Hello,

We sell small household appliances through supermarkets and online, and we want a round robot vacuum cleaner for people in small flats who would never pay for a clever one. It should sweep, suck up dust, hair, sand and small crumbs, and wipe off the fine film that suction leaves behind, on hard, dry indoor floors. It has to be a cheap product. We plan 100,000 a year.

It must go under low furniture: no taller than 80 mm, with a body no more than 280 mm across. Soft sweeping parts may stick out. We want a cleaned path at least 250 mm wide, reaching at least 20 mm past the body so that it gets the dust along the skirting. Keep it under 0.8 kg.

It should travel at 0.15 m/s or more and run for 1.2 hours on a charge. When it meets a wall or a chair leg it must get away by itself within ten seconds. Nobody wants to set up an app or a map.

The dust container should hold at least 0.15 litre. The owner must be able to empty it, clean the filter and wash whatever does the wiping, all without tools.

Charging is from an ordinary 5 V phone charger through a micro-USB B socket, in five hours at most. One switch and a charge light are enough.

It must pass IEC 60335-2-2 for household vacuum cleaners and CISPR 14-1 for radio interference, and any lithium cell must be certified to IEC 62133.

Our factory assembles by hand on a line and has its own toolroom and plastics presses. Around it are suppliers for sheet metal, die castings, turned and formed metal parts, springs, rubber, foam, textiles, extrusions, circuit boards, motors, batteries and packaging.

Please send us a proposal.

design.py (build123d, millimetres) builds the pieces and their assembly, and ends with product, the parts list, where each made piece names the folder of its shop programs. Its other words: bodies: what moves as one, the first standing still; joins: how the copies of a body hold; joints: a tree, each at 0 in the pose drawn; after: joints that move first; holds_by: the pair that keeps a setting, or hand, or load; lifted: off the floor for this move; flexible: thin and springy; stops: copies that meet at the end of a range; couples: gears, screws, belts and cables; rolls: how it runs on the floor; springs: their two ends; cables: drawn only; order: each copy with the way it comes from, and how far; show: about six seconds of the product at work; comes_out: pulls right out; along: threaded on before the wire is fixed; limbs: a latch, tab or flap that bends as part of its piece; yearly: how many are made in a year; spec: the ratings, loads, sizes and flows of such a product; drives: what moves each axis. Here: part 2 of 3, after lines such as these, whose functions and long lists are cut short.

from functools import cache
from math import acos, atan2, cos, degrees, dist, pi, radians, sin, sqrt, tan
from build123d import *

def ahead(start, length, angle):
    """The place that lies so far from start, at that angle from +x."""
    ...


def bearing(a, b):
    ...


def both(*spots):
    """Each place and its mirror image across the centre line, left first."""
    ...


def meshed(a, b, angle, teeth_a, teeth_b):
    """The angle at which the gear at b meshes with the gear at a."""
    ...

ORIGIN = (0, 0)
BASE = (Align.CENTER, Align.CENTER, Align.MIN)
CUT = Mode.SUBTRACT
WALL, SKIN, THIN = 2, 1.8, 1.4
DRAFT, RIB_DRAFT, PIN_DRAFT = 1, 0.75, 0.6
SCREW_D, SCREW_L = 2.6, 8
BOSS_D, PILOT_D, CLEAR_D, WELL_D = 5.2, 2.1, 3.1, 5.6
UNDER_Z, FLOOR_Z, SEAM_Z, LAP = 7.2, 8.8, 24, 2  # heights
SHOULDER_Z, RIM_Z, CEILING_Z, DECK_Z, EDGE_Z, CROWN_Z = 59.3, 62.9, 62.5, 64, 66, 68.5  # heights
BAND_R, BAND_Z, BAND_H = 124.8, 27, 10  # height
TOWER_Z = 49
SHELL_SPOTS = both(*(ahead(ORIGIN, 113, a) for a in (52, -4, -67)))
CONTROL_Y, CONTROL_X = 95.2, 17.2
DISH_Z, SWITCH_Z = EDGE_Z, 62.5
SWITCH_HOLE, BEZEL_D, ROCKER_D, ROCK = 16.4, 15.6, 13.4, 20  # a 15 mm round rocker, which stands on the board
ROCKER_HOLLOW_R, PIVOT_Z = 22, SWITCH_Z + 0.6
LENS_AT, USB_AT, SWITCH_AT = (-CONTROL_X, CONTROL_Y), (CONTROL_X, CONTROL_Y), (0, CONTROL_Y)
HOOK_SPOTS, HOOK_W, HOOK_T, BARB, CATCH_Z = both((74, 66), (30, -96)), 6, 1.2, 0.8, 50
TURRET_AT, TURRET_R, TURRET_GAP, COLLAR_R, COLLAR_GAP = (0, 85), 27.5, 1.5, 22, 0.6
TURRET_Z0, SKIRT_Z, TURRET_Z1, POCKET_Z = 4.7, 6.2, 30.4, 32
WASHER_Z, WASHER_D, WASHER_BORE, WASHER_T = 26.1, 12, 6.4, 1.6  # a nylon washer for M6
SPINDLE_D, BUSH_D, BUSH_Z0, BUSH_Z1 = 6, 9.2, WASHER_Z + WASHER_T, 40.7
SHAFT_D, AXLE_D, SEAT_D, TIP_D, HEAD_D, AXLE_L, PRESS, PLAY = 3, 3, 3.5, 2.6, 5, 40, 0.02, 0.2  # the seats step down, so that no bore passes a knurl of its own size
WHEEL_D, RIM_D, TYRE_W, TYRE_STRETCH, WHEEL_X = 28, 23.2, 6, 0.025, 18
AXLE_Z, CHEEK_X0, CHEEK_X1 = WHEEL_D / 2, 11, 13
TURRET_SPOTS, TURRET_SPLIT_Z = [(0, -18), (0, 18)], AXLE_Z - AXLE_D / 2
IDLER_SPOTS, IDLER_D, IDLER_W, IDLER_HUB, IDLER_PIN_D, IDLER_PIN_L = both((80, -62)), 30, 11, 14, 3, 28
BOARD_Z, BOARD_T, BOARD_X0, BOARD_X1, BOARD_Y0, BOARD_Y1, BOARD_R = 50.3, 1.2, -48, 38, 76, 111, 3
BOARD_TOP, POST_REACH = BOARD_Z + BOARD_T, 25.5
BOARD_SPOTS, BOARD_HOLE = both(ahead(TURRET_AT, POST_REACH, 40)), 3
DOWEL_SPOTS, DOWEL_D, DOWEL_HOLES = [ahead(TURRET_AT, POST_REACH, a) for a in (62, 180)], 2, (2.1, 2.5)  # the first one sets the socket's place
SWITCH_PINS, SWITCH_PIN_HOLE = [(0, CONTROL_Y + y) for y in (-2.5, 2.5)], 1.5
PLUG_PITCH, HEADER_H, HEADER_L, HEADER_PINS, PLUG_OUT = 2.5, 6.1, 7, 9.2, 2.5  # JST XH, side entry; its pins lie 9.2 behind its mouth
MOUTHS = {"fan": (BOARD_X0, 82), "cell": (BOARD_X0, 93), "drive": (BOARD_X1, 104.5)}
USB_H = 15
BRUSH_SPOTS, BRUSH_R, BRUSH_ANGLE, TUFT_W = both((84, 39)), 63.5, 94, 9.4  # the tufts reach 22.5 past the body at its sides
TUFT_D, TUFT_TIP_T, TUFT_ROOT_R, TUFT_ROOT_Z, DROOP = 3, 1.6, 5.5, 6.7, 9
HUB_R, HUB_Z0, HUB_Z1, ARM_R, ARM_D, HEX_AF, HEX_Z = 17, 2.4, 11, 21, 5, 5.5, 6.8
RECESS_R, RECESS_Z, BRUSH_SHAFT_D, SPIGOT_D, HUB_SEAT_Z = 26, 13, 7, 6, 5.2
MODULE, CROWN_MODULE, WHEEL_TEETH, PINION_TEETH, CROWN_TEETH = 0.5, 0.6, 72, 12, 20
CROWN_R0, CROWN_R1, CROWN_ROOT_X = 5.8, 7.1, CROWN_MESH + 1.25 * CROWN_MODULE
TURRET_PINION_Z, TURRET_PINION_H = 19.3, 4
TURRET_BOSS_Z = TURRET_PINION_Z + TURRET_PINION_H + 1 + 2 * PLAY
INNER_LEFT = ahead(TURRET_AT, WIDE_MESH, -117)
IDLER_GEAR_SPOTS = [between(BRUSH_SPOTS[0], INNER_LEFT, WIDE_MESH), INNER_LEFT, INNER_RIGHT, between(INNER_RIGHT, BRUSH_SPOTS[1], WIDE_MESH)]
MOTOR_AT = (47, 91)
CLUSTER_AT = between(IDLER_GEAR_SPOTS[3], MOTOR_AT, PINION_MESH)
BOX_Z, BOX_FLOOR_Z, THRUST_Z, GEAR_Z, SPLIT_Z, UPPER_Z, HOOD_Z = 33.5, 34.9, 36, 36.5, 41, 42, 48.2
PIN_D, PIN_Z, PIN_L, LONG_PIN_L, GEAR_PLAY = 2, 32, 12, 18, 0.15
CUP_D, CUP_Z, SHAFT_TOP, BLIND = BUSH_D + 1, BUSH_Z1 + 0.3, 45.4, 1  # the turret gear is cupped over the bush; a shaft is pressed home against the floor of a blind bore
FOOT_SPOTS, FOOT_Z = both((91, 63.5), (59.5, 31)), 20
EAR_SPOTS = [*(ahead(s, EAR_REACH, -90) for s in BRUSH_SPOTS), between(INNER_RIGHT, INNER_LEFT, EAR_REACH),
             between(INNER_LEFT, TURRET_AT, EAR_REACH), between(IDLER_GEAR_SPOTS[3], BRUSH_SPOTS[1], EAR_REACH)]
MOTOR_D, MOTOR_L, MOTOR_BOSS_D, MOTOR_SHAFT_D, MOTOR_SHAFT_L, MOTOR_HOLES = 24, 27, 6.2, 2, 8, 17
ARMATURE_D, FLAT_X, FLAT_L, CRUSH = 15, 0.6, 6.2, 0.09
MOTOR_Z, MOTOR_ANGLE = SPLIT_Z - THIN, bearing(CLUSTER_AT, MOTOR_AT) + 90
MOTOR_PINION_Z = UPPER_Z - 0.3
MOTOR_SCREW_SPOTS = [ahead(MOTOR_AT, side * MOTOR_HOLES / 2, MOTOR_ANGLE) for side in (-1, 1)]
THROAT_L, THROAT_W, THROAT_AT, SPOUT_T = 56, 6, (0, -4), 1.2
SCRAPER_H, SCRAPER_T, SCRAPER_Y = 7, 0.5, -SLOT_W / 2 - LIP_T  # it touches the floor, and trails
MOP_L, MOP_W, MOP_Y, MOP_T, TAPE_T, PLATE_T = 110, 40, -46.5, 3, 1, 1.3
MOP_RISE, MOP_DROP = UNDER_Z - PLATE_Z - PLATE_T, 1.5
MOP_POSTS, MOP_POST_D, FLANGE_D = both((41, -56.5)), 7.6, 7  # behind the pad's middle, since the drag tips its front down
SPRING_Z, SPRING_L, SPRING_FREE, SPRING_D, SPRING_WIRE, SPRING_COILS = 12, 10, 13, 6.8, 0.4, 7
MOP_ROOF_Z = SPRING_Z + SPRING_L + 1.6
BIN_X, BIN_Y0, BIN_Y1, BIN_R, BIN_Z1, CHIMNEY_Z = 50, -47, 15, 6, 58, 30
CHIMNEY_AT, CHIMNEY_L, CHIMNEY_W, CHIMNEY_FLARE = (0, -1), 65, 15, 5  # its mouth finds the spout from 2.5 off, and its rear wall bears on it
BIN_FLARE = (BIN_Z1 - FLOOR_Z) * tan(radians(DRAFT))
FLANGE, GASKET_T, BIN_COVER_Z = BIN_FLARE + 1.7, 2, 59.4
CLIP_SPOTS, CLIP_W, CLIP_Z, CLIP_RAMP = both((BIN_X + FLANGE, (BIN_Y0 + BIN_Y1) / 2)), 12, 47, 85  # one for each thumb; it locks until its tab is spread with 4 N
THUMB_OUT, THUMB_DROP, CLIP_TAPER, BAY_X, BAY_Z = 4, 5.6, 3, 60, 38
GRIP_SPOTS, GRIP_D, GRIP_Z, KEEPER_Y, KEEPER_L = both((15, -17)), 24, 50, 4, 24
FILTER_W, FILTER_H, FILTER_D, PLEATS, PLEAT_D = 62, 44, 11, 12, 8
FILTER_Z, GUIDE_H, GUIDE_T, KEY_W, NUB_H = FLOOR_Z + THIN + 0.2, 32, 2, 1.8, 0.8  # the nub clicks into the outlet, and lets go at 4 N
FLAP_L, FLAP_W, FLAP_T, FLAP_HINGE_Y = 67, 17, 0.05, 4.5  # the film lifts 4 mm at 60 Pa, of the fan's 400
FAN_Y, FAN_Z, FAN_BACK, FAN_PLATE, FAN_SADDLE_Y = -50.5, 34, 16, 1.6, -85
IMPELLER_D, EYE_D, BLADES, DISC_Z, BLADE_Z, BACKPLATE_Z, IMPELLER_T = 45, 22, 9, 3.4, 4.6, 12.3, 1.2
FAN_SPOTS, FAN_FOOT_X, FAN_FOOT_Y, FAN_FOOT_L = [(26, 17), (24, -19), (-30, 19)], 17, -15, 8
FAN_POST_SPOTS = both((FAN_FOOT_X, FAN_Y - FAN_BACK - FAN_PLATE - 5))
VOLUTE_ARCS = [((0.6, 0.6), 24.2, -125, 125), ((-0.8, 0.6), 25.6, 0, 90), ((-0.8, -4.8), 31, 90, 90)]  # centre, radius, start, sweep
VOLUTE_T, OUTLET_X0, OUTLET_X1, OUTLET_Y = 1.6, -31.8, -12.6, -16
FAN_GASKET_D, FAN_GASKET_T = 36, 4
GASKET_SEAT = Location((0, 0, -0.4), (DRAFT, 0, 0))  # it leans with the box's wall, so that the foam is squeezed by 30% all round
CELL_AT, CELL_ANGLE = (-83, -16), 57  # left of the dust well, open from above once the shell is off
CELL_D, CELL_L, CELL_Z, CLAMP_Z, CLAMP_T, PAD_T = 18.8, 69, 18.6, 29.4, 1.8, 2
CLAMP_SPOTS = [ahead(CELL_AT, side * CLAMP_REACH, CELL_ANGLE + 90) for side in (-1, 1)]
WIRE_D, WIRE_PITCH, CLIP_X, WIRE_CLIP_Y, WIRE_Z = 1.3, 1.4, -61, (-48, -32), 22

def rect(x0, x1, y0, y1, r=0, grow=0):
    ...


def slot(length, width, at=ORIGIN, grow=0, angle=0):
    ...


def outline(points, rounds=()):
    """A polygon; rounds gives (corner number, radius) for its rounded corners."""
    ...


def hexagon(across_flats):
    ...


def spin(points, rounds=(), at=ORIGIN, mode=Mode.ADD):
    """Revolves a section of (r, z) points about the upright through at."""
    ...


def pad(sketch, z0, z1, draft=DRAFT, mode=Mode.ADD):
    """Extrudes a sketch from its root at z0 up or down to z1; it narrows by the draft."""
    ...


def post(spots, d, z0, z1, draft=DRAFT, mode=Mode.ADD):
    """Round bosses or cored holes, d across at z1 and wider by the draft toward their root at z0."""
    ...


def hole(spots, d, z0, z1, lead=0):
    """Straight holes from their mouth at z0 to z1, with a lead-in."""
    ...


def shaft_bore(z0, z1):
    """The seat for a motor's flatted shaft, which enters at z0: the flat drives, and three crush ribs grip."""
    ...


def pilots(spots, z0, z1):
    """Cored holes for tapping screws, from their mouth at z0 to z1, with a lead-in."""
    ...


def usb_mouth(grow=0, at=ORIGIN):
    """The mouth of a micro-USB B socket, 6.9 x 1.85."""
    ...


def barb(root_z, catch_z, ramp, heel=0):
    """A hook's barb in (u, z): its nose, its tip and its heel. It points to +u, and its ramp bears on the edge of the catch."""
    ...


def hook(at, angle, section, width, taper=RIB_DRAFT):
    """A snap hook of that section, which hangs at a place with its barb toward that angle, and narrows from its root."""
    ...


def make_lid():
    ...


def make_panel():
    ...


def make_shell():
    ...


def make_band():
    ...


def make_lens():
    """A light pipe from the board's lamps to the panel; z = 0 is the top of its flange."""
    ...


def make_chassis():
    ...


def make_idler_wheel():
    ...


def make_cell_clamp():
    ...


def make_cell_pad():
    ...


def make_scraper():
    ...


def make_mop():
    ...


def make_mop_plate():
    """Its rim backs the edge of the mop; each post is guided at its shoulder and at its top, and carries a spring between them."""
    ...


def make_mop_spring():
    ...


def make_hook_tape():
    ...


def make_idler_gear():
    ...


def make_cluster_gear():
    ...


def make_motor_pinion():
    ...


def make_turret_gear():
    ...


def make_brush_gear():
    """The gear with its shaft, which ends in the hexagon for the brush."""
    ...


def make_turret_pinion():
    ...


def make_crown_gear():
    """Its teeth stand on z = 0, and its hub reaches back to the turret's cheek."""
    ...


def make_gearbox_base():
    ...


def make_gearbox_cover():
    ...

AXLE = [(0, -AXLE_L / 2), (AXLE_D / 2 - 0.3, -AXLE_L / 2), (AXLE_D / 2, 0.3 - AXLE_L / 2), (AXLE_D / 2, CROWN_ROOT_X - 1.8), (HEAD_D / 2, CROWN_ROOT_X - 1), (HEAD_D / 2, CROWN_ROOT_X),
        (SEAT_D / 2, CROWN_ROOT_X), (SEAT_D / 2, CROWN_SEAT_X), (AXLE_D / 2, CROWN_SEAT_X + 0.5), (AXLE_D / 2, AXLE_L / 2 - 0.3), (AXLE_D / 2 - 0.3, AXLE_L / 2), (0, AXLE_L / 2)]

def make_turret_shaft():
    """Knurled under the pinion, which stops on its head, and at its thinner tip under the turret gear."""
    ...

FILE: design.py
def make_axle():
    """Knurled under the wheels, and on the thicker seat of the crown gear, which stops on its collar. It bears 370 N on the wheels."""
    with BuildPart() as p:
        spin(AXLE)
    return p.part


def make_turret_body():
    """Its long, slim spindle takes the tilt from the wheels' push, so that it swings up to a friction of 0.38; dry acetal on ABS has 0.3.
    The spindle rises from a grease cup, behind a collar that keeps hair out and touches only under a blow."""
    roof, r, cup, collar_z, top = TURRET_Z1 - 1.5, TURRET_R, WASHER_D / 2 + 0.3, POCKET_Z - COLLAR_GAP, BUSH_Z1 - PLAY
    root, tip = (SPINDLE_D / 2 + (BUSH_Z1 - z) * tan(radians(PIN_DRAFT)) for z in (WASHER_Z, top - 0.3))
    with BuildPart() as p:
        spin([(r, SKIRT_Z), (r - 0.4, TURRET_Z1), (COLLAR_R + 1.3, TURRET_Z1), (COLLAR_R + 1.2, collar_z), (COLLAR_R + 0.1, collar_z), (COLLAR_R, TURRET_Z1),
              (cup + 0.1, TURRET_Z1), (cup, WASHER_Z), (root, WASHER_Z), (tip, top - 0.3), (tip - 0.3, top), (0, top),
              (0, TURRET_BOSS_Z), (cup + THIN, TURRET_BOSS_Z), (cup + THIN + 0.1, roof), (r - 0.4 - THIN, roof), (r - THIN, SKIRT_Z)], [(1, 1.5)])
        post(TURRET_SPOTS, BOSS_D, roof, TURRET_SPLIT_Z, RIB_DRAFT)
        for side in (-1, 1):
            pad(rect(side * CHEEK_X0, side * CHEEK_X1, -7, 7, grow=0.15), roof, TURRET_SPLIT_Z, RIB_DRAFT)
        extrude(Plane.YZ * slot(8, AXLE_D + PLAY, (0, AXLE_Z - 4 + (AXLE_D + PLAY) / 2), angle=90), amount=CHEEK_X1 + 1, both=True, mode=CUT)
        hole([ORIGIN], SHAFT_D + GEAR_PLAY, TURRET_BOSS_Z, top, 0.3)
        pilots(TURRET_SPOTS, TURRET_SPLIT_Z, roof - 1)
    return p.part


def make_turret_cover():
    with BuildPart() as register:
        spin([(TURRET_R - THIN - 1.4, SKIRT_Z), (TURRET_R - THIN - PLAY, SKIRT_Z), (TURRET_R - THIN - PLAY - 0.1, SKIRT_Z + 2), (TURRET_R - THIN - 1.3, SKIRT_Z + 2)])
        pad(rect(-CHEEK_X0, CHEEK_X0, -TURRET_R, TURRET_R), SKIRT_Z, SKIRT_Z + 2, 0, Mode.INTERSECT)
    with BuildPart() as p:
        spin([(0, TURRET_Z0), (TURRET_R, TURRET_Z0), (TURRET_R, SKIRT_Z), (0, SKIRT_Z)], [(1, 0.5)])
        add(register.part)
        post(TURRET_SPOTS, WELL_D + 2.6, SKIRT_Z, TURRET_SPLIT_Z)
        for side in (-1, 1):
            pad(rect(side * (CHEEK_X0 + 0.2), side * (CHEEK_X1 - 0.2), -5, 5), SKIRT_Z, TURRET_SPLIT_Z - 0.1)
            pad(rect(side * (WHEEL_X - TYRE_W / 2), side * (WHEEL_X + TYRE_W / 2), -11.8, 11.8, 0.5, 0.8), TURRET_Z0, SKIRT_Z, 0, CUT)
        post(TURRET_SPOTS, WELL_D, TURRET_Z0, TURRET_SPLIT_Z - WALL, DRAFT, CUT)
        hole(TURRET_SPOTS, CLEAR_D, TURRET_Z0, TURRET_SPLIT_Z)
    return p.part


def make_drive_wheel():
    """z = 0 is the middle of the tyre; the hub reaches in to the turret's cheek, and the axle's end stops in its blind bore."""
    r, w, hub, end = RIM_D / 2, TYRE_W / 2, AXLE_D / 2 + 1.5, CHEEK_X1 + PLAY - WHEEL_X
    with BuildPart() as p:
        spin([(0, end), (hub, end), (hub + 0.1, -0.7), (r - 1.4, -0.7), (r - 1.3, -w), (r, -w), (r, -0.8), (r + 0.5, -0.5), (r + 0.5, 0.5), (r, 0.8), (r, w),
              (r - 1.3, w), (r - 1.4, 0.7), (hub + 0.1, 0.7), (hub, w), (0, w)])
        hole([ORIGIN], AXLE_D - PRESS, end, AXLE_L / 2 - WHEEL_X, 0.3)
    return p.part


def make_tyre():
    r, w = RIM_D * (1 - TYRE_STRETCH) / 2, TYRE_W / 2
    with BuildPart() as p:
        spin([(r, -w), (WHEEL_D / 2, -w), (WHEEL_D / 2, w), (r, w), (r, 0.8), (r + 0.5, 0.5), (r + 0.5, -0.5), (r, -0.8)], [(1, 1.2), (2, 1.2)])
    return p.part


# Brushes; z = 0 is the floor

TUFT_BOUND = ARM_R - TUFT_ROOT_R + 1
TUFT_TIP = (BRUSH_R, TUFT_TIP_T / 2)
TUFT_L, TUFT_BEND = ahead(ORIGIN, dist((TUFT_ROOT_R, TUFT_ROOT_Z), TUFT_TIP), bearing((TUFT_ROOT_R, TUFT_ROOT_Z), TUFT_TIP) + DROOP)
TUFT_PLACES = [Rot(0, 0, 120 * k) * Pos(TUFT_ROOT_R, 0, TUFT_ROOT_Z) * Rot(0, 90 + DROOP, 0) for k in range(3)]


def make_tuft():
    """A bundle of bristles along z that fans out where it leaves the hub. It is straight when free; the floor bends its tip up by 3 mm, and it passes 0.7 under the slot's lip."""
    bound = TUFT_BOUND
    with BuildPart() as p:
        Cylinder(TUFT_D / 2, bound, align=BASE)
        with BuildSketch(Plane.XY.offset(bound)):
            Circle(TUFT_D / 2)
        with BuildSketch(Plane.XY.offset(TUFT_L)):
            with Locations((-TUFT_BEND, 0)):
                Ellipse(TUFT_TIP_T / 2, TUFT_W / 2)
        loft()
        for k in (-1.5, -0.5, 0.5, 1.5):
            parting = outline([(k * 0.9, bound + 14), (k * 1.8 + 0.15, TUFT_L + 0.1), (k * 1.8 - 0.15, TUFT_L + 0.1)])
            extrude(Plane.YZ * parting, amount=TUFT_D + TUFT_BEND, both=True, mode=CUT)
    return p.part


def make_brush_hub():
    # Hub and arms, moulded over the three tufts
    waist = TUFT_ROOT_Z - (HUB_R - TUFT_ROOT_R) * tan(radians(DROOP))
    with BuildSketch() as pockets:
        Circle(HUB_R - 1.8)
        Circle(5.2, mode=CUT)
        with PolarLocations(HUB_R / 2, 3):
            Rectangle(HUB_R, ARM_D + 0.2, mode=CUT)
    with BuildPart() as p:
        spin([(0, HUB_Z0), (HUB_R - 0.3, HUB_Z0), (HUB_R, waist), (HUB_R - 0.3, HUB_Z1 - 1), (HUB_R - 1.6, HUB_Z1 - 1), (HUB_R - 1.7, HUB_Z1 - 1.8),
              (4.9, HUB_Z1 - 1.8), (4.8, HUB_Z1), (0, HUB_Z1)], [(1, 1.2)])
        pad(pockets.sketch, HUB_Z1 - 1.8, HUB_Z0 + 1.6, DRAFT, CUT)
        with Locations(*TUFT_PLACES):
            with Locations((0, 0, HUB_R - 2 - TUFT_ROOT_R)):
                Cylinder(ARM_D / 2, ARM_R - HUB_R + 2, align=BASE)
            Cylinder(TUFT_D / 2, ARM_R, align=BASE, mode=CUT)
        pad(hexagon(HEX_AF + 0.15), HUB_Z1, HEX_Z, RIB_DRAFT, CUT)
        post([ORIGIN], WELL_D, HUB_Z0, HUB_SEAT_Z, DRAFT, CUT)
        hole([ORIGIN], CLEAR_D, HUB_Z0, HEX_Z)
    return p.part


# Dust box

def bin_plan(grow=0):
    return rect(-BIN_X, BIN_X, BIN_Y0, BIN_Y1, BIN_R, grow)


def chimney(grow=0):
    """The tapered hollow that drops over the chassis's spout; the flap lies on its roof."""
    flare = (CHIMNEY_Z - THIN - FLOOR_Z) * tan(radians(CHIMNEY_FLARE))
    with BuildPart() as p:
        pad(slot(CHIMNEY_L, CHIMNEY_W, CHIMNEY_AT, flare + grow), FLOOR_Z, CHIMNEY_Z - THIN + grow, CHIMNEY_FLARE)
    return p.part


def make_dust_box():
    floor = FLOOR_Z + THIN
    with BuildPart() as p:
        pad(bin_plan(BIN_FLARE), BIN_Z1, FLOOR_Z)
        fillet(p.faces().sort_by(Axis.Z)[0].edges(), 1.2)  # leads the box past the fan's gasket
        pad(bin_plan(FLANGE), BIN_Z1, BIN_Z1 - THIN, 0)
        for x, y in CLIP_SPOTS:
            pad(rect(x, x * (1 - 2.4 / abs(x)), y - CLIP_W / 2, y + CLIP_W / 2), BIN_Z1 - THIN, CLIP_Z, RIB_DRAFT)
        pad(bin_plan(BIN_FLARE - THIN), BIN_Z1, floor, DRAFT, CUT)
        add(chimney(THIN))
        add(chimney(), mode=CUT)
        chamfer(p.faces().sort_by(Axis.Z)[0].inner_wires()[0].edges(), 0.8)
        pad(slot(THROAT_L, THROAT_W, THROAT_AT, 0.5), CHIMNEY_Z - THIN, CHIMNEY_Z, 0, CUT)
        for side in (-1, 1):  # the filter's guides are wide enough for its key only at the wall
            x, rear, front, t = FILTER_W / 2 + PLAY, BIN_Y0 + 0.1, BIN_Y0 + THIN + FILTER_D + 0.1, GUIDE_T
            guide = [(x + KEY_W, rear), (x + KEY_W + t, rear), (x + KEY_W + t, rear + 4.7), (x + t, rear + 4.7 + KEY_W), (x + t, front + t), (x - 3, front + t),
                     (x - 3, front), (x, front), (x, rear + 4 + KEY_W), (x + KEY_W, rear + 4)]
            pad(outline([(side * u, v) for u, v in guide][::side]), floor, floor + GUIDE_H, PIN_DRAFT)
        with Locations((0, BIN_Y0, FAN_Z)):
            Cylinder(EYE_D / 2 + 1, 5, rotation=(90, 0, 0), mode=CUT)
    return p.part


CLIP_BARB = barb(BIN_COVER_Z, CLIP_Z, CLIP_RAMP, -0.25)
KNEE_U, KNEE_Z = -HOOK_T - 0.35, CLIP_BARB[0][1] - 0.6
THUMB_TAB = [(KNEE_U, KNEE_Z), (KNEE_U - THUMB_OUT, KNEE_Z - THUMB_DROP + 0.9), (KNEE_U - THUMB_OUT + 0.9, KNEE_Z - THUMB_DROP)]
COVER_CLIP = [(0, BIN_COVER_Z), (-HOOK_T - 0.2, BIN_COVER_Z), *THUMB_TAB, *CLIP_BARB]


def make_dust_cover():
    top = BIN_COVER_Z + THIN
    with BuildPart() as p:
        pad(bin_plan(FLANGE), BIN_COVER_Z, top, 0)
        for x, y in CLIP_SPOTS:
            side = 1 if x > 0 else -1
            pad(rect(x - side, x + side * (PLAY + HOOK_T + 0.2), y - CLIP_W / 2, y + CLIP_W / 2), BIN_COVER_Z, top, 0)
            hook((x + side * PLAY, y), 90 + side * 90, COVER_CLIP, CLIP_W, CLIP_TAPER)
        pad(bin_plan(BIN_FLARE - THIN - 0.3), BIN_COVER_Z, BIN_COVER_Z - 4.8, 2)
        pad(bin_plan(BIN_FLARE - THIN - 1.6), BIN_COVER_Z - 4.8, BIN_COVER_Z, DRAFT, CUT)
        post(GRIP_SPOTS, GRIP_D - 2 + 2 * THIN, BIN_COVER_Z, GRIP_Z - THIN, 5)
        post(GRIP_SPOTS, GRIP_D - 2, top, GRIP_Z, 5, CUT)
        pad(rect(-KEEPER_L / 2, KEEPER_L / 2, KEEPER_Y, KEEPER_Y + THIN), top, CROWN_Z - SKIN - 0.4)  # the lid keeps the box down by this rib
    return p.part


def make_cover_gasket():
    with BuildPart() as p:
        pad(bin_plan(FLANGE), 0, GASKET_T, 0)
        pad(bin_plan(BIN_FLARE - THIN), 0, GASKET_T, 0, CUT)
    return p.part


def make_flap():
    with BuildPart() as p:
        pad(slot(FLAP_L, FLAP_W), 0, FLAP_T, 0)
    return p.part


def make_filter_frame():
    """It stands on y = 0; z = 0 lies on the box's rear wall. It is a wedge that its guides press to the wall, and its key lets it in one way round only."""
    half, front = FILTER_W / 2, FILTER_D + FILTER_H * tan(radians(DRAFT + PIN_DRAFT))
    nub_y = FAN_Z + EYE_D / 2 + 1 - FILTER_Z - 1.45  # just under the top of the outlet
    with BuildPart() as p:
        pad(rect(-half, half, 0, FILTER_H, 2), 0, front, RIB_DRAFT)
        pad(rect(-half, half, 0, FILTER_H, 2, -THIN), front, FILTER_D - PLEAT_D - 0.4, RIB_DRAFT, CUT)
        extrude(Plane.YZ * outline([(0, FILTER_D), (FILTER_H, front), (FILTER_H, front + 1), (0, front + 1)]), amount=half, both=True, mode=CUT)
        pad(rect(-half - KEY_W, half + KEY_W, 2, FILTER_H - 2, 1), 0, THIN)
        pad(rect(-half, half, 0, FILTER_H, 4, -3), 0, FILTER_D, 0, CUT)
        pad(rect(-half, half, nub_y - 1.8, nub_y + 1.8), 0, THIN)  # a springy bar that carries the nub
        pad(rect(-2, 2, nub_y - 1.2, nub_y + 1.2), 0, -NUB_H, 45)
    return p.part


def make_filter_pleats():
    half = FILTER_W / 2 - THIN - 0.25
    folds = [(-half + half * k / PLEATS, (PLEAT_D - 1.2) * (k % 2)) for k in range(2 * PLEATS + 1)]
    with BuildPart() as p:
        with BuildSketch(Plane.XZ.offset(-THIN - 0.25)):
            Polygon(*folds, *((x, z + 1.2) for x, z in folds[::-1]), align=None)
        extrude(amount=2 * (THIN + 0.25) - FILTER_H)
    return p.part


# Fan; z = 0 is the front of the inlet plate

def volute(grow=0):
    """The plan of the spiral casing, three tangent arcs and the outlet."""
    with BuildSketch() as s:
        with BuildLine():
            curves = [CenterArc(centre, r + grow, start, sweep) for centre, r, start, sweep in VOLUTE_ARCS]
            end = curves[2] @ 1
            Polyline(end, (end.X, OUTLET_Y), curves[0] @ 0)
        make_face()
    return s.sketch


def make_fan_housing():
    back = FAN_BACK + FAN_PLATE
    with BuildSketch() as wall:
        add(volute(VOLUTE_T))
        add(volute(), mode=CUT)
        add(rect(OUTLET_X0, OUTLET_X1, OUTLET_Y - 8, OUTLET_Y + 6), mode=CUT)
    with BuildPart() as p:
        pad(volute(VOLUTE_T), FAN_BACK, back, 0)
        pad(wall.sketch, FAN_BACK, FAN_PLATE, RIB_DRAFT)
        for spot in FAN_SPOTS:
            pad(slot(14, 7, ahead(spot, -3.5, bearing(ORIGIN, spot)), angle=bearing(ORIGIN, spot)), FAN_BACK, back, 0)
        post([ORIGIN], MOTOR_D + 3, back, back + 4)
        post([ORIGIN], MOTOR_D + 0.4, back + 4, back, DRAFT, CUT)
        for x, _ in FAN_POST_SPOTS:
            pad(rect(x - 3.8, x + 3.8, FAN_FOOT_Y, FAN_FOOT_Y + WALL, grow=0.07), FAN_BACK, back + FAN_FOOT_L, RIB_DRAFT)
            fork = outline([(x - CLEAR_D / 2, back + 3), (x + CLEAR_D / 2, back + 3), (x + CLEAR_D / 2 + 0.1, back + FAN_FOOT_L), (x - CLEAR_D / 2 - 0.1, back + FAN_FOOT_L)], [(0, 1), (1, 1)])
            extrude(Plane.XZ.offset(-FAN_FOOT_Y) * fork, amount=2 * WALL, both=True, mode=CUT)
        hole([ORIGIN], MOTOR_BOSS_D + 0.1, back, FAN_BACK, 0.3)
        hole(both((MOTOR_HOLES / 2, 0)), 2.4, back, FAN_BACK)
        hole(FAN_SPOTS, CLEAR_D, back, FAN_BACK)
    return p.part


def make_fan_inlet():
    with BuildSketch() as grille:
        Circle(EYE_D / 2)
        Circle(4, mode=CUT)
        with PolarLocations(EYE_D / 4, 6):
            Rectangle(EYE_D / 2 + 1, 1.2, mode=CUT)
        Circle(2.8)
    with BuildPart() as p:
        pad(volute(VOLUTE_T), 0, FAN_PLATE, 0)
        for spot in FAN_SPOTS:
            pad(slot(14, 7, ahead(spot, -3.5, bearing(ORIGIN, spot)), angle=bearing(ORIGIN, spot)), 0, FAN_PLATE, 0)
        post(FAN_SPOTS, BOSS_D, FAN_PLATE, FAN_BACK, RIB_DRAFT)
        with Locations(GASKET_SEAT):
            Cone(FAN_GASKET_D / 2, FAN_GASKET_D / 2 + 0.5, 1, align=BASE)
        pad(grille.sketch, -1, FAN_PLATE, 0, CUT)
        pilots(FAN_SPOTS, FAN_BACK, FAN_PLATE + 0.5)
    return p.part


def make_impeller():
    """Back plate, hub and backward-curved blades; it turns anticlockwise about its z. The shaft's end stops in its blind bore, which leaves 0.8 on either side."""
    seat = FAN_BACK + FAN_PLATE - MOTOR_SHAFT_L
    r, hub_z0, hub_z1 = IMPELLER_D / 2, seat - BLIND, FAN_BACK - 0.8
    with BuildSketch() as blade:
        SlotArc(Edge.make_three_point_arc(ahead(ORIGIN, EYE_D / 2 + 1.1, 0), ahead(ORIGIN, 17, -24), ahead(ORIGIN, r - 0.8, -42)), IMPELLER_T + 0.1)
    with BuildPart() as p:
        spin([(0, hub_z0), (2.2, hub_z0), (3.2, BACKPLATE_Z), (r, BACKPLATE_Z), (r, BACKPLATE_Z + IMPELLER_T), (3, BACKPLATE_Z + IMPELLER_T), (2.9, hub_z1), (0, hub_z1)])
        for k in range(BLADES):
            pad(Rot(0, 0, 360 * k / BLADES) * blade.sketch, BACKPLATE_Z, BLADE_Z)
        shaft_bore(hub_z1, seat)
    return p.part


def make_impeller_disc():
    """The cover disc with its eye; a spigot centres it between the blades for welding."""
    eye, neck = EYE_D / 2, FAN_PLATE + 0.8
    with BuildPart() as p:
        spin([(eye, neck), (eye + IMPELLER_T, neck), (eye + IMPELLER_T, DISC_Z), (IMPELLER_D / 2, DISC_Z), (IMPELLER_D / 2, BLADE_Z), (eye + 0.35, BLADE_Z),
              (eye + 0.3, BLADE_Z + 0.8), (eye - 0.7, BLADE_Z + 0.8), (eye - 0.7, DISC_Z)])
    return p.part


def make_fan_gasket():
    with BuildPart() as p:
        with BuildSketch():
            Circle(FAN_GASKET_D / 2)
            Circle(EYE_D / 2 + 1, mode=CUT)
        extrude(amount=FAN_GASKET_T)
    return p.part


# Board and bought parts

def make_board():
    with BuildPart() as p:
        pad(rect(BOARD_X0, BOARD_X1, BOARD_Y0, BOARD_Y1, BOARD_R), 0, BOARD_T, 0)
        hole(BOARD_SPOTS, BOARD_HOLE, 0, BOARD_T)
        hole(SWITCH_PINS, SWITCH_PIN_HOLE, 0, BOARD_T)
        for spot, d in zip(DOWEL_SPOTS, DOWEL_HOLES):
            hole([spot], d, 0, BOARD_T)
    return p.part


def make_usb_socket():
    with BuildPart() as p:
        pad(usb_mouth(0.3), 0, USB_H, 0)
        pad(usb_mouth(), USB_H - 3.5, USB_H, 0, CUT)
        pad(rect(-2.5, 2.5, 0, 0.6), USB_H - 3.5, USB_H - 0.8, 0)
    return p.part


def make_header(ways):
    """A JST XH side-entry header with its keyway; it stands on z = 0, and its mouth at x = 0 faces +x."""
    half = (ways - 1) * PLUG_PITCH / 2 + 2.45
    with BuildPart() as p:
        pad(rect(-HEADER_PINS - 2.3, 0, -half, half), 0, HEADER_H, 0)
        pad(rect(-HEADER_PINS - 2.3, -HEADER_L, 0.8 - half, half - 0.8), 0, HEADER_H, 0, CUT)
        pad(rect(1.8 - HEADER_L, 0, 0.8 - half, half - 0.8), 1, HEADER_H - 1, 0, CUT)
        pad(rect(3 - HEADER_L, 0, -0.75, 0.75), HEADER_H - 1, HEADER_H, 0, CUT)
    return p.part


def make_plug(ways):
    half = (ways - 1) * PLUG_PITCH / 2 + 1.65 + PRESS / 2
    with BuildPart() as p:
        pad(rect(1.8 - HEADER_L, PLUG_OUT, -half, half), 1, HEADER_H - 1, 0)
        pad(rect(3 - HEADER_L, 0, -0.7, 0.7), HEADER_H - 1, HEADER_H - 0.3, 0)
        pad(rect(PLUG_OUT - 0.8, PLUG_OUT, -half - 0.8, half + 0.8), 1, HEADER_H - 1, 0)
    return p.part


def make_switch():
    """The body of a round rocker switch with its two pins; z = 0 is the underside of its bezel."""
    r, foot = BEZEL_D / 2 - 0.3, BOARD_TOP - SWITCH_Z
    with BuildPart() as p:
        spin([(0, foot), (r, foot), (r, 0), (BEZEL_D / 2, 0), (BEZEL_D / 2, 1.5), (ROCKER_D / 2 + 0.3, 1.5), (ROCKER_D / 2 + 0.3, -4.5), (0, -4.5)], [(4, 0.5)])
        for _, y in SWITCH_PINS:
            pad(rect(-0.55, 0.55, y - CONTROL_Y - 0.25, y - CONTROL_Y + 0.25), foot, foot - 3, 0)
        with Locations((0, 0, PIVOT_Z - SWITCH_Z)):
            Cylinder(0.65, ROCKER_D + 1.2, rotation=(0, 90, 0), mode=CUT)
    return p.part


def make_rocker():
    """It rocks about x on two pivots."""
    with BuildPart() as p:
        spin([(0, -2), (ROCKER_D / 2 - 0.3, -2), (ROCKER_D / 2, 0), (ROCKER_D / 2 - 0.2, 3.2), (0, 3.2)])
        with Locations((0, 0, ROCKER_HOLLOW_R + 2.2)):
            Cylinder(ROCKER_HOLLOW_R, ROCKER_D + 1, rotation=(0, 90, 0), mode=CUT)
        Cylinder(0.6, ROCKER_D + 1.1, rotation=(0, 90, 0))
    return p.part


def make_motor():
    """Can, end cap, solder tags and suppression capacitor; z = 0 is the mounting face."""
    r = MOTOR_D / 2
    with BuildPart() as p:
        spin([(0, 1.6), (MOTOR_BOSS_D / 2, 1.6), (MOTOR_BOSS_D / 2, 0), (r, 0), (r, 5 - MOTOR_L), (r - 0.3, 5 - MOTOR_L), (r - 0.3, -MOTOR_L), (4, -MOTOR_L),
              (4, -MOTOR_L - 2), (0, -MOTOR_L - 2)], [(3, 1)])
        for y in (-4, 4):
            pad(rect(r - 2, r + 2.5, y - 1, y + 1), 2 - MOTOR_L, 2.4 - MOTOR_L, 0)
        with Locations((r + 0.4, 0, 2.2 - MOTOR_L)):
            Cylinder(1.2, 6.4, rotation=(90, 0, 0))
        hole([ORIGIN], MOTOR_SHAFT_D + 0.06, 1.6, -MOTOR_L)
        hole([ORIGIN], ARMATURE_D + 0.8, -5, 5 - MOTOR_L)
        hole(both((MOTOR_HOLES / 2, 0)), 2, 0, -4)
    return p.part


def make_motor_rotor():
    with BuildPart() as p:
        post([ORIGIN], MOTOR_SHAFT_D, 0.1 - MOTOR_L, MOTOR_SHAFT_L, 0)
        post([ORIGIN], ARMATURE_D, -5.2, 5.2 - MOTOR_L, 0)
        chamfer(p.edges().sort_by(Axis.Z)[-1], 0.3)
        pad(rect(FLAT_X, MOTOR_SHAFT_D, -1, 1), MOTOR_SHAFT_L - FLAT_L, MOTOR_SHAFT_L, 0, CUT)
    return p.part


def make_cell():
    with BuildPart() as p:
        Cylinder(CELL_D / 2, CELL_L)
        chamfer(p.edges().filter_by(GeomType.CIRCLE), 0.4)
    return p.part


def make_screw(d, length, tapping=True):
    """A pan head screw with a cross recess; z = 0 is the face that bears."""
    head, high = (1.9 * d, 0.83 * d) if tapping else (2 * d, 0.8 * d)
    point = [(0.1 * d, -length), (d / 2, 0.8 * d - length)] if tapping else [(d / 2 - 0.2, -length), (d / 2, 0.2 - length)]
    with BuildPart() as p:
        spin([(0, -length), *point, (d / 2, 0), (head / 2, 0), (head / 2, 0.58 * high), (head / 3, high), (0, high)])
        for angle in (0, 90):
            pad(slot(d, 0.22 * d, angle=angle), high, high / 2, 0, CUT)
    return p.part


def make_flanged_screw():
    with BuildPart() as p:
        add(make_screw(SCREW_D, SCREW_L))
        post([ORIGIN], FLANGE_D, 0, 0.6, 0)
    return p.part


def make_pin(d, length):
    with BuildPart() as p:
        Cylinder(d / 2, length, align=BASE)
        chamfer(p.edges().filter_by(GeomType.CIRCLE), d / 10)
    return p.part


def make_thrust_washer():
    with BuildPart() as p:
        with BuildSketch():
            Circle(WASHER_D / 2)
            Circle(WASHER_BORE / 2, mode=CUT)
        extrude(amount=WASHER_T)
    return p.part


# Places

def up(spot, z, angle=0):
    return Location((*spot, z), (0, 0, angle))


def down(spot, z):
    return Location((*spot, z), (180, 0, 0))


def across(x, y, z, side=1):
    return Location((x, y, z), (0, side * 90, 0))


TRAIN = [BRUSH_SPOTS[0], *IDLER_GEAR_SPOTS, BRUSH_SPOTS[1]]
TRAIN_ANGLES = [BRUSH_ANGLE]
for first, second in zip(TRAIN, TRAIN[1:]):
    TRAIN_ANGLES.append(meshed(first, second, TRAIN_ANGLES[-1], WHEEL_TEETH, WHEEL_TEETH))
TURRET_GEAR_ANGLE = meshed(INNER_LEFT, TURRET_AT, TRAIN_ANGLES[2], WHEEL_TEETH, WHEEL_TEETH)
CLUSTER_ANGLE = meshed(TRAIN[4], CLUSTER_AT, TRAIN_ANGLES[4], WHEEL_TEETH, PINION_TEETH)
MOTOR_PINION_ANGLE = meshed(CLUSTER_AT, MOTOR_AT, CLUSTER_ANGLE, WHEEL_TEETH, PINION_TEETH)
TOOTH = 360 / WHEEL_TEETH
BRUSH_ANGLES = [BRUSH_ANGLE, TRAIN_ANGLES[5] + TOOTH * round((180 - BRUSH_ANGLE - TRAIN_ANGLES[5]) / TOOTH)]
BRUSHES = [up(spot, 0, angle) for spot, angle in zip(BRUSH_SPOTS, BRUSH_ANGLES)]
TURRET = up(TURRET_AT, 0)
CELL = up(CELL_AT, CELL_Z, CELL_ANGLE)
WHEELS = [across(side * WHEEL_X, TURRET_AT[1], AXLE_Z, side) for side in (-1, 1)]
DRIVE_MOTOR = up(MOTOR_AT, MOTOR_Z, MOTOR_ANGLE)
FAN = Location((0, FAN_Y, FAN_Z), (90, 0, 0))
FAN_MOTOR = FAN * Location((0, 0, FAN_BACK + FAN_PLATE), (0, 180, 0))
FILTER = Location((0, BIN_Y0 + THIN - 0.02, FILTER_Z), (90 + DRAFT, 0, 0)) * Rot(0, 180, 0)
HEADERS = {name: up((x, y), BOARD_TOP, 0 if x > 0 else 180) for name, (x, y) in MOUTHS.items()}

if __name__ == "__main__":
    screw, flanged_screw, motor_screw, mop_spring = make_screw(SCREW_D, SCREW_L), make_flanged_screw(), make_screw(2, 4, False), make_mop_spring()
    idler_gear, brush_gear, gear_pin = make_idler_gear(), make_brush_gear(), make_pin(PIN_D, PIN_L)
    idler_wheel, idler_pin, drive_wheel, tyre = make_idler_wheel(), make_pin(IDLER_PIN_D, IDLER_PIN_L), make_drive_wheel(), make_tyre()
    brush_hub, tuft, header, plug = make_brush_hub(), make_tuft(), make_header(2), make_plug(2)
    assembly = Compound(children=[
        Location() * make_chassis(),  # Chassis-1
        Location() * make_shell(),  # Upper shell-1
        Location() * make_lid(),  # Lid-1
        Location() * make_panel(),  # Control panel-1
        up(ORIGIN, BAND_Z) * make_band(),  # Front band-1
        up(LENS_AT, DECK_Z) * make_lens(),  # Lamp lens-1
        up(SWITCH_AT, SWITCH_Z) * make_switch(),  # Switch-1
        Location((*SWITCH_AT, PIVOT_Z), (ROCK / 2, 0, 0)) * make_rocker(),  # Switch rocker-1
        up(ORIGIN, BOARD_Z) * make_board(),  # Board-1
        up(USB_AT, BOARD_TOP) * make_usb_socket(),  # USB socket-1
        HEADERS["cell"] * make_header(3),  # Cell header-1
        HEADERS["cell"] * make_plug(3),  # Cell plug-1
        *[HEADERS[name] * header for name in ("fan", "drive")],  # Header
        *[HEADERS[name] * plug for name in ("fan", "drive")],  # Plug
        *[up(spot, BOARD_TOP) * screw for spot in BOARD_SPOTS],  # Board screw
        *[down(spot, TOWER_Z - WALL) * screw for spot in SHELL_SPOTS],  # Shell screw
        CELL * Rot(0, 90, 0) * make_cell(),  # Cell-1
        up(CELL_AT, CLAMP_Z - PAD_T, CELL_ANGLE) * make_cell_pad(),  # Cell pad-1
        up(CELL_AT, CLAMP_Z, CELL_ANGLE) * make_cell_clamp(),  # Cell clamp-1
        *[up(spot, CLAMP_Z + CLAMP_T) * screw for spot in CLAMP_SPOTS],  # Clamp screw
        Location() * make_gearbox_base(),  # Gearbox base-1
        Location() * make_gearbox_cover(),  # Gearbox cover-1
        *[up(spot, FOOT_Z + WALL) * screw for spot in FOOT_SPOTS],  # Gearbox foot screw
        *[up(spot, SPLIT_Z + THIN) * screw for spot in EAR_SPOTS],  # Gearbox screw
        DRIVE_MOTOR * make_motor(),  # Drive motor-1
        up(MOTOR_AT, MOTOR_Z, MOTOR_PINION_ANGLE) * make_motor_rotor(),  # Drive motor rotor-1
        *[up(spot, SPLIT_Z) * motor_screw for spot in MOTOR_SCREW_SPOTS],  # Motor screw
        up(MOTOR_AT, MOTOR_PINION_Z, MOTOR_PINION_ANGLE) * make_motor_pinion(),  # Motor pinion-1
        up(CLUSTER_AT, GEAR_Z, CLUSTER_ANGLE) * make_cluster_gear(),  # Cluster gear-1
        up(CLUSTER_AT, PIN_Z) * make_pin(PIN_D, LONG_PIN_L),  # Cluster pin-1
        *[up(spot, GEAR_Z, angle) * idler_gear for spot, angle in zip(IDLER_GEAR_SPOTS, TRAIN_ANGLES[1:])],  # Idler gear
        *[up(spot, PIN_Z) * gear_pin for spot in IDLER_GEAR_SPOTS],  # Gear pin
        *[place * Pos(0, 0, GEAR_Z) * brush_gear for place in BRUSHES],  # Brush gear
        *[place * brush_hub for place in BRUSHES],  # Brush hub
        *[place * arm * tuft for place in BRUSHES for arm in TUFT_PLACES],  # Bristle tuft
        *[down(spot, HUB_SEAT_Z) * screw for spot in BRUSH_SPOTS],  # Brush screw

        up(TURRET_AT, GEAR_Z, TURRET_GEAR_ANGLE) * make_turret_gear(),  # Turret gear-1
        up(TURRET_AT, TURRET_PINION_Z) * make_turret_shaft(),  # Turret shaft-1
        up(TURRET_AT, TURRET_PINION_Z, 180 / PINION_TEETH) * make_turret_pinion(),  # Turret pinion-1
        up(TURRET_AT, WASHER_Z) * make_thrust_washer(),  # Thrust washer-1
        TURRET * make_turret_body(),  # Turret body-1
        TURRET * make_turret_cover(),  # Turret cover-1
        *[TURRET * down(spot, TURRET_SPLIT_Z - WALL) * screw for spot in TURRET_SPOTS],  # Turret screw
        across(*TURRET_AT, AXLE_Z) * make_axle(),  # Axle-1
        across(CROWN_ROOT_X, TURRET_AT[1], AXLE_Z, -1) * make_crown_gear(),  # Crown gear-1
        *[place * drive_wheel for place in WHEELS],  # Drive wheel
        *[place * tyre for place in WHEELS],  # Tyre
        *[across(x, y, IDLER_D / 2) * idler_wheel for x, y in IDLER_SPOTS],  # Idler wheel
        *[across(x - IDLER_PIN_L / 2, y, IDLER_D / 2) * idler_pin for x, y in IDLER_SPOTS],  # Idler pin
        FAN * make_fan_inlet(),  # Fan inlet plate-1
        FAN * make_fan_housing(),  # Fan housing-1
        FAN * make_impeller(),  # Impeller-1
        FAN * make_impeller_disc(),  # Impeller disc-1
        FAN * GASKET_SEAT * Pos(0, 0, -FAN_GASKET_T) * make_fan_gasket(),  # Fan gasket-1
        FAN_MOTOR * make_motor(),  # Fan motor-1
        FAN_MOTOR * Rot(0, 0, 180) * make_motor_rotor(),  # Fan motor rotor-1
        *[FAN_MOTOR * up(spot, FAN_PLATE) * motor_screw for spot in both((MOTOR_HOLES / 2, 0))],  # Motor screw
        *[FAN * up(spot, FAN_BACK + FAN_PLATE) * screw for spot in FAN_SPOTS],  # Fan screw
        *[up(spot, FAN_Z + FAN_FOOT_Y + WALL) * screw for spot in FAN_POST_SPOTS],  # Fan foot screw
        Location() * make_dust_box(),  # Dust box-1
        Location() * make_dust_cover(),  # Dust box cover-1
        up(ORIGIN, BIN_COVER_Z - GASKET_T) * make_cover_gasket(),  # Cover gasket-1
        up(CHIMNEY_AT, CHIMNEY_Z) * make_flap(),  # Inlet flap-1
        FILTER * make_filter_frame(),  # Filter frame-1
        FILTER * Pos(0, 0, FILTER_D - PLEAT_D - 0.4) * make_filter_pleats(),  # Filter pleats-1
        Location((0, SCRAPER_Y, 0), (90, 0, 0)) * make_scraper(),  # Scraper-1
        Location() * make_mop_plate(),  # Mop plate-1
        *[up(spot, SPRING_Z) * mop_spring for spot in MOP_POSTS],  # Mop spring
        *[up(spot, MOP_ROOF_Z + MOP_DROP) * flanged_screw for spot in MOP_POSTS],  # Mop screw
        up((0, MOP_Y), MOP_T) * make_hook_tape(),  # Hook tape-1
        up((0, MOP_Y), 0) * make_mop(),  # Mop-1
    ])


def copies(name, count, first=1):
    return [f"{name}-{k}" for k in range(first, first + count)]


def made(name, material, finish, **more):
    return {name: {"folder": name.lower().replace(" ", "_"), "material": material, "finish": finish, **more}}


def hinge(name, at, axis, on="frame", **more):
    return {"name": name, "type": "hinge", "on": on, "moves": name, "at": list(at), "axis": list(axis), **more}


def put(names, way=(0, 0, 1), travel=30):
    return {"put": [names] if isinstance(names, str) else names, "from": list(way), "travel": travel}


def group(name, first, *steps):
    return {"group": name, "steps": [{"put": [first]}, *steps]}


def leads(terminals, way, plug):
    """One wire from each terminal, one above the other along a way of points, and side by side into their plug."""
    wires, points, place = [], [Vector(point) for point in way], HEADERS[plug]
    runs = [b - a for a, b in zip(points[:1] + points, points[1:] + points[-1:])]
    rises = [run.cross(Vector(UP)).cross(run).normalized() for run in runs]
    for k, (terminal, colour) in enumerate(zip(terminals, ("red", "black", "yellow"))):
        side = (len(terminals) - 1) / 2 - k
        stack = [["frame", list(point + rise * side * WIRE_PITCH)] for point, rise in zip(points, rises)]
        before, end = ((place * Pos(PLUG_OUT + more, -side * PLUG_PITCH, HEADER_H / 2)).position for more in (2, 0))
        wires.append({"d": WIRE_D, "finish": f"{colour} plastic", "through": [["frame", list(terminal)], *stack, ["frame", list(end), list((end - before).normalized())]]})
    return wires


def tags(motor):
    return [(motor * Pos(MOTOR_D / 2 + 2.3, y, 2.2 - MOTOR_L)).position for y in (4, -4)]


UP, DOWN, LEFT, RIGHT, FORE, AFT = (0, 0, 1), (0, 0, -1), (-1, 0, 0), (1, 0, 0), (0, 1, 0), (0, -1, 0)
ACETAL, BLACK, WHITE = "acetal (POM)", "#1c1c1e plastic", "#e6e6e6 plastic"
NATURAL = "#efeadc plastic"
TAPPING = {"bought": f"TAPPING {SCREW_D}x{SCREW_L}"}
MOTOR_THREADS = [{"male": False, "d": 2, "pitch": 0.4, "from": [x, 0, 0], "to": [x, 0, -4]} for x, _ in both((MOTOR_HOLES / 2, 0))]
DRIVE_UNIT = "260 brushed DC motor 3.2 V 1.5 W, 7000 rpm under load, with flatted shaft and 100 nF suppression capacitor"
FAN_UNIT = "260 brushed DC motor 3.7 V 3 W, 11000 rpm, with flatted shaft and 100 nF suppression capacitor"
SWITCH_UNIT = "15 mm round rocker switch with board pins, 3 A, with detent"
STAGE, CROWN_STAGE = WHEEL_TEETH / PINION_TEETH, CROWN_TEETH / PINION_TEETH

product = {
    "name": "Round sweeping robot vacuum cleaner",
    "yearly": 100000,
    "pieces": {
        **made("Chassis", "ABS", BLACK), **made("Upper shell", "ABS", "#a0a0a0 plastic"), **made("Lid", "ABS", WHITE), **made("Control panel", "ABS", WHITE),
        **made("Front band", "rubber EPDM", "black rubber"), **made("Lamp lens", "PC", "#2c5058 plastic"), **made("Board", "FR4", "green plastic"),
        **made("Cell clamp", "ABS", BLACK), **made("Cell pad", "foam", "black foam"),
        **made("Gearbox base", "ABS", BLACK), **made("Gearbox cover", "ABS", BLACK),
        **made("Motor pinion", ACETAL, NATURAL), **made("Cluster gear", ACETAL, NATURAL), **made("Idler gear", ACETAL, NATURAL), **made("Brush gear", ACETAL, NATURAL),
        **made("Turret gear", ACETAL, NATURAL), **made("Turret pinion", ACETAL, NATURAL), **made("Crown gear", ACETAL, NATURAL),
        **made("Turret shaft", "cold-heading steel C10C", "nickel steel"), **made("Axle", "cold-heading steel C10C", "nickel steel"),
        **made("Turret body", ACETAL, BLACK), **made("Turret cover", "ABS", BLACK), **made("Drive wheel", "ABS", BLACK), **made("Tyre", "TPE", "dark grey rubber"),
        **made("Idler wheel", ACETAL, "#3a3a3c plastic"), **made("Brush hub", "PP", BLACK),
        **made("Fan inlet plate", "ABS", BLACK), **made("Fan housing", "ABS", BLACK), **made("Impeller", "ABS", WHITE), **made("Impeller disc", "ABS", WHITE),
        # Dust box and cover are of the transparent grade, MABS
        # Both gaskets are of soft polyurethane foam, 6 kPa at 30%: 6 N shut the cover and 3 N press on the box
        **made("Fan gasket", "foam", "black foam"), **made("Dust box", "ABS", "clear"), **made("Dust box cover", "ABS", "clear"), **made("Cover gasket", "foam", "black foam"),
        **made("Inlet flap", "PET", "clear", flexible=True), **made("Filter frame", "ABS", "#808080 plastic"),
        **made("Scraper", "rubber EPDM", "black rubber"), **made("Mop", "fabric", "white fabric"),  # the mop's edge is overlocked after cutting
        **made("Mop plate", "ABS", BLACK), **made("Mop spring", "stainless steel 304", "steel"),
        "Filter pleats": {"bought": "pleated nonwoven filter medium", "material": "felt", "finish": "white felt", "grams": 1.5},
        "Bristle tuft": {"bought": "nylon bristle tuft, 0.2 mm filaments", "material": "PA6", "finish": "black plastic", "grams": 0.2, "flexible": True},
        "Hook tape": {"bought": "self-adhesive moulded hook tape, 30 mm wide and 1 mm high", "material": "fabric", "finish": "black fabric", "grams": 1},
        "Switch": {"bought": SWITCH_UNIT, "material": "PA6", "finish": "black plastic", "grams": 2.5},
        "Switch rocker": {"bought": SWITCH_UNIT, "material": "PC", "finish": "#d8100c plastic", "grams": 0.5},
        "USB socket": {"bought": "micro-USB B socket, upright, 15 mm high, 5 V 1.8 A", "material": "stainless steel 304", "finish": "nickel steel", "grams": 0.6},
        "Cell header": {"bought": "JST S3B-XH-A header 3 A", "material": "PA6", "finish": NATURAL, "grams": 0.4},
        "Cell plug": {"bought": "JST XHP-3 plug 3 A", "material": "PA6", "finish": NATURAL, "grams": 0.3},
        "Header": {"bought": "JST S2B-XH-A header 3 A", "material": "PA6", "finish": NATURAL, "grams": 0.3},
        "Plug": {"bought": "JST XHP-2 plug 3 A", "material": "PA6", "finish": NATURAL, "grams": 0.2},
        "Cell": {"bought": "18650 lithium-ion cell 3.7 V 2 Ah, sleeved with its protection board (4 A), NTC thermistor and leads", "finish": "blue plastic", "grams": 46},
        "Drive motor": {"bought": DRIVE_UNIT, "material": "steel DC01", "finish": "zinc steel", "grams": 20, "threads": MOTOR_THREADS},
        "Drive motor rotor": {"bought": DRIVE_UNIT, "material": "stainless steel 420", "finish": "steel", "grams": 8},
        "Fan motor": {"bought": FAN_UNIT, "material": "steel DC01", "finish": "zinc steel", "grams": 20, "threads": MOTOR_THREADS},
        "Fan motor rotor": {"bought": FAN_UNIT, "material": "stainless steel 420", "finish": "steel", "grams": 8},
        "Gear pin": {"bought": f"ISO2338 {PIN_D}x{PIN_L}"}, "Cluster pin": {"bought": f"ISO2338 {PIN_D}x{LONG_PIN_L}"},
        "Idler pin": {"bought": f"ISO2338 {IDLER_PIN_D}x{IDLER_PIN_L}"}, "Thrust washer": {"bought": "NYLON M6"},
        "Motor screw": {"bought": "ISO7045 M2x4"},  # with a nylon locking patch
        "Mop screw": {"bought": f"flange-head tapping screw {SCREW_D} x {SCREW_L}", "material": "steel DC01", "finish": "zinc steel", "grams": 0.5,
                      "threads": [{"male": True, "d": SCREW_D, "pitch": -1.17, "from": [0, 0, 0], "to": [0, 0, -SCREW_L]}]},
        **{f"{use} screw": TAPPING for use in ("Shell", "Board", "Clamp", "Gearbox foot", "Gearbox", "Brush", "Turret", "Fan", "Fan foot")},
    },
    "bodies": {
        "frame": ["Chassis-1"],
        "rocker": ["Switch rocker-1"],
        "lid": ["Lid-1"],
        "dust box": ["Dust box-1", "Dust box cover-1", "Cover gasket-1", "Inlet flap-1", "Filter frame-1", "Filter pleats-1"],
        "drive rotor": ["Drive motor rotor-1", "Motor pinion-1"],
        "cluster gear": ["Cluster gear-1"],
        **{f"idler gear {k}": [f"Idler gear-{k}"] for k in (1, 2, 3, 4)},
        "left brush": ["Brush gear-1", "Brush hub-1", "Brush screw-1", *copies("Bristle tuft", 3)],
        "right brush": ["Brush gear-2", "Brush hub-2", "Brush screw-2", *copies("Bristle tuft", 3, 4)],
        "turret shaft": ["Turret shaft-1", "Turret gear-1", "Turret pinion-1"],
        "turret": ["Turret body-1", "Turret cover-1", *copies("Turret screw", 2)],
        "drive axle": ["Axle-1", "Crown gear-1", *copies("Drive wheel", 2), *copies("Tyre", 2)],
        "left idler": ["Idler wheel-1"], "right idler": ["Idler wheel-2"],
        "impeller": ["Fan motor rotor-1", "Impeller-1", "Impeller disc-1"],
        "mop": ["Mop plate-1", "Hook tape-1", "Mop-1", *copies("Mop screw", 2)],
    },
    "joins": [
        ["Control panel-1", "Upper shell-1", "glue"], ["Front band-1", "Upper shell-1", "glue"], ["Switch-1", "Board-1", "solder"],
        # The plugs hold in their headers by contact friction and a detent, and pull out by hand
        ["USB socket-1", "Board-1", "solder"], ["Cell header-1", "Board-1", "solder"], ["Cell plug-1", "Cell header-1", "press"],
        *([name, "Board-1", "solder"] for name in copies("Header", 2)), *([f"Plug-{k}", f"Header-{k}", "press"] for k in (1, 2)),
        ["Cell pad-1", "Cell clamp-1", "glue"],
        *([name, "Gearbox base-1", "press"] for name in [*copies("Gear pin", 4), "Cluster pin-1"]),  # a light fit; the cover traps the pins
        ["Motor pinion-1", "Drive motor rotor-1", "press"], ["Turret gear-1", "Turret shaft-1", "press"], ["Turret pinion-1", "Turret shaft-1", "press"],
        # The tyres are stretched over the ridges of their wheels
        ["Crown gear-1", "Axle-1", "press"], *([f"Drive wheel-{k}", "Axle-1", "press"] for k in (1, 2)), *([f"Tyre-{k}", f"Drive wheel-{k}", "press"] for k in (1, 2)),
        *([name, "Chassis-1", "snap"] for name in copies("Idler pin", 2)),
        *([f"Brush hub-{1 + k // 3}", f"Bristle tuft-{1 + k}", "overmould"] for k in range(6)),
        # The impeller's weld is ultrasonic, and is drawn with its energy directors melted flat
        ["Impeller-1", "Fan motor rotor-1", "press"], ["Impeller disc-1", "Impeller-1", "weld"], ["Fan gasket-1", "Fan inlet plate-1", "glue"],
        # The flap is bonded only along its front edge, ahead of its hinge line
        ["Dust box cover-1", "Dust box-1", "snap"], ["Cover gasket-1", "Dust box cover-1", "glue"], ["Inlet flap-1", "Dust box-1", "glue"], ["Filter pleats-1", "Filter frame-1", "glue"],
        ["Filter frame-1", "Dust box-1", "snap"], ["Scraper-1", "Chassis-1", "glue"], ["Hook tape-1", "Mop plate-1", "glue"],
        ["Mop-1", "Hook tape-1", "linked"],  # hook and loop: the tape's hooks pass through the loops of the mop's pile, too fine to draw
    ],
    "joints": [
        # The turret is a differential: it has no motor of its own, and the shaft's torque swings it round when the wheels are held back.
        hinge("turret", (*TURRET_AT, THRUST_Z), UP),
        hinge("drive axle", (*TURRET_AT, AXLE_Z), LEFT, on="turret"),
        hinge("turret shaft", (*TURRET_AT, GEAR_Z), UP, on="turret"),
        *(hinge(f"idler gear {k}", (*spot, GEAR_Z), UP) for k, spot in enumerate(IDLER_GEAR_SPOTS, 1)),
        hinge("left brush", (*BRUSH_SPOTS[0], GEAR_Z), UP), hinge("right brush", (*BRUSH_SPOTS[1], GEAR_Z), UP),
        hinge("cluster gear", (*CLUSTER_AT, GEAR_Z), UP), hinge("drive rotor", (*MOTOR_AT, MOTOR_Z), UP),
        hinge("left idler", (*IDLER_SPOTS[0], IDLER_D / 2), LEFT), hinge("right idler", (*IDLER_SPOTS[1], IDLER_D / 2), LEFT),
        hinge("impeller", (0, FAN_Y - FAN_BACK, FAN_Z), AFT),
        # A hand lifts the lid and the box out; shut, the lid is caught by its four hooks, and the box lies under the lid and against the fan's gasket
        {"name": "lid", "type": "slide", "on": "frame", "moves": "lid", "at": [0, 0, DECK_Z], "axis": list(UP), "range": [0, 90], "comes_out": True, "holds_by": "hand",
         "after": {f"lid hook {k}": 5 for k in (1, 2, 3, 4)}},
        {"name": "dust box", "type": "slide", "on": "frame", "moves": "dust box", "at": [0, 0, FLOOR_Z], "axis": list(UP), "range": [0, 65], "comes_out": True, "holds_by": "hand", "after": {"lid": 90}},
        hinge("rocker", (*SWITCH_AT, PIVOT_Z), LEFT, range=[0, ROCK], holds_by=["Switch-1", "Switch rocker-1"]),
        # The floor carries the mop; when the robot is lifted, the plate drops onto the flanges of its screws.
        {"name": "mop", "type": "slide", "on": "frame", "moves": "mop", "at": [0, MOP_POSTS[0][1], SPRING_Z], "axis": list(UP), "range": [-MOP_DROP, MOP_RISE], "holds_by": "load", "lifted": True},
    ],
    "stops": [{"joint": "mop", "at": -MOP_DROP, "between": ["Mop screw-1", "Chassis-1"]}, {"joint": "mop", "at": MOP_RISE, "between": ["Mop plate-1", "Chassis-1"]}],
    "springs": [{"copy": f"Mop spring-{k}", "from": ["mop", [*spot, SPRING_Z]], "to": ["frame", [*spot, SPRING_Z + SPRING_L]]} for k, spot in enumerate(MOP_POSTS, 1)],
    "couples": [
        {"follows": "turret shaft", "drive": "drive axle", "ratio": CROWN_STAGE, "between": ["Turret pinion-1", "Crown gear-1"]},
        # The train follows the shaft's turn in the turret plus the turret's own swing, so gears and brushes run on while it swings
        {"follows": "idler gear 2", "drive": "turret shaft", "ratio": -1, "between": ["Idler gear-2", "Turret gear-1"]},
        {"follows": "idler gear 1", "drive": "idler gear 2", "ratio": -1, "between": ["Idler gear-1", "Idler gear-2"]},
        {"follows": "left brush", "drive": "idler gear 1", "ratio": -1, "between": ["Brush gear-1", "Idler gear-1"]},
        {"follows": "idler gear 3", "drive": "idler gear 2", "ratio": -1, "between": ["Idler gear-3", "Idler gear-2"]},
        {"follows": "idler gear 4", "drive": "idler gear 3", "ratio": -1, "between": ["Idler gear-4", "Idler gear-3"]},
        {"follows": "right brush", "drive": "idler gear 4", "ratio": -1, "between": ["Brush gear-2", "Idler gear-4"]},
        {"follows": "cluster gear", "drive": "idler gear 4", "ratio": -STAGE, "between": ["Cluster gear-1", "Idler gear-4"]},
        {"follows": "drive rotor", "drive": "cluster gear", "ratio": -STAGE, "between": ["Motor pinion-1", "Cluster gear-1"]},
    ],
    "drives": [
        # The drive motor also turns both brushes, with 5 mN m each, and swings the turret; the axle's ratings are what is left
        {"joint": "drive axle", "by": ["Drive motor-1", "Drive motor rotor-1"], "rated": 0.025, "peak": 0.15, "speed": 700},
        {"joint": "impeller", "by": ["Fan motor-1", "Fan motor rotor-1"], "rated": 0.0015, "peak": 0.008, "speed": 66000},
    ],
    "limbs": [{"name": "flap", "of": "Inlet flap-1", "box": [[-FLAP_L, -FLAP_W, -1], [FLAP_L, FLAP_HINGE_Y - CHIMNEY_AT[1], 1]], "at": [0, FLAP_HINGE_Y, CHIMNEY_Z + FLAP_T], "axis": list(LEFT), "range": [0, 60]},
              *({"name": f"lid hook {k}", "of": "Lid-1", "box": [[x - HOOK_W, y - 3, CATCH_Z - 4], [x + HOOK_W, y + 3, DECK_Z - 0.5]], "at": [x, y, DECK_Z - 0.5],
                 "axis": list(LEFT if y > 0 else RIGHT), "range": [0, 5]} for k, (x, y) in enumerate(HOOK_SPOTS, 1))],
    "rolls": {"along": list(FORE), "wheels": [["drive axle", "Tyre-1", "Tyre-2"], ["left idler", "Idler wheel-1"], ["right idler", "Idler wheel-2"]], "driven_by": "drive axle"},
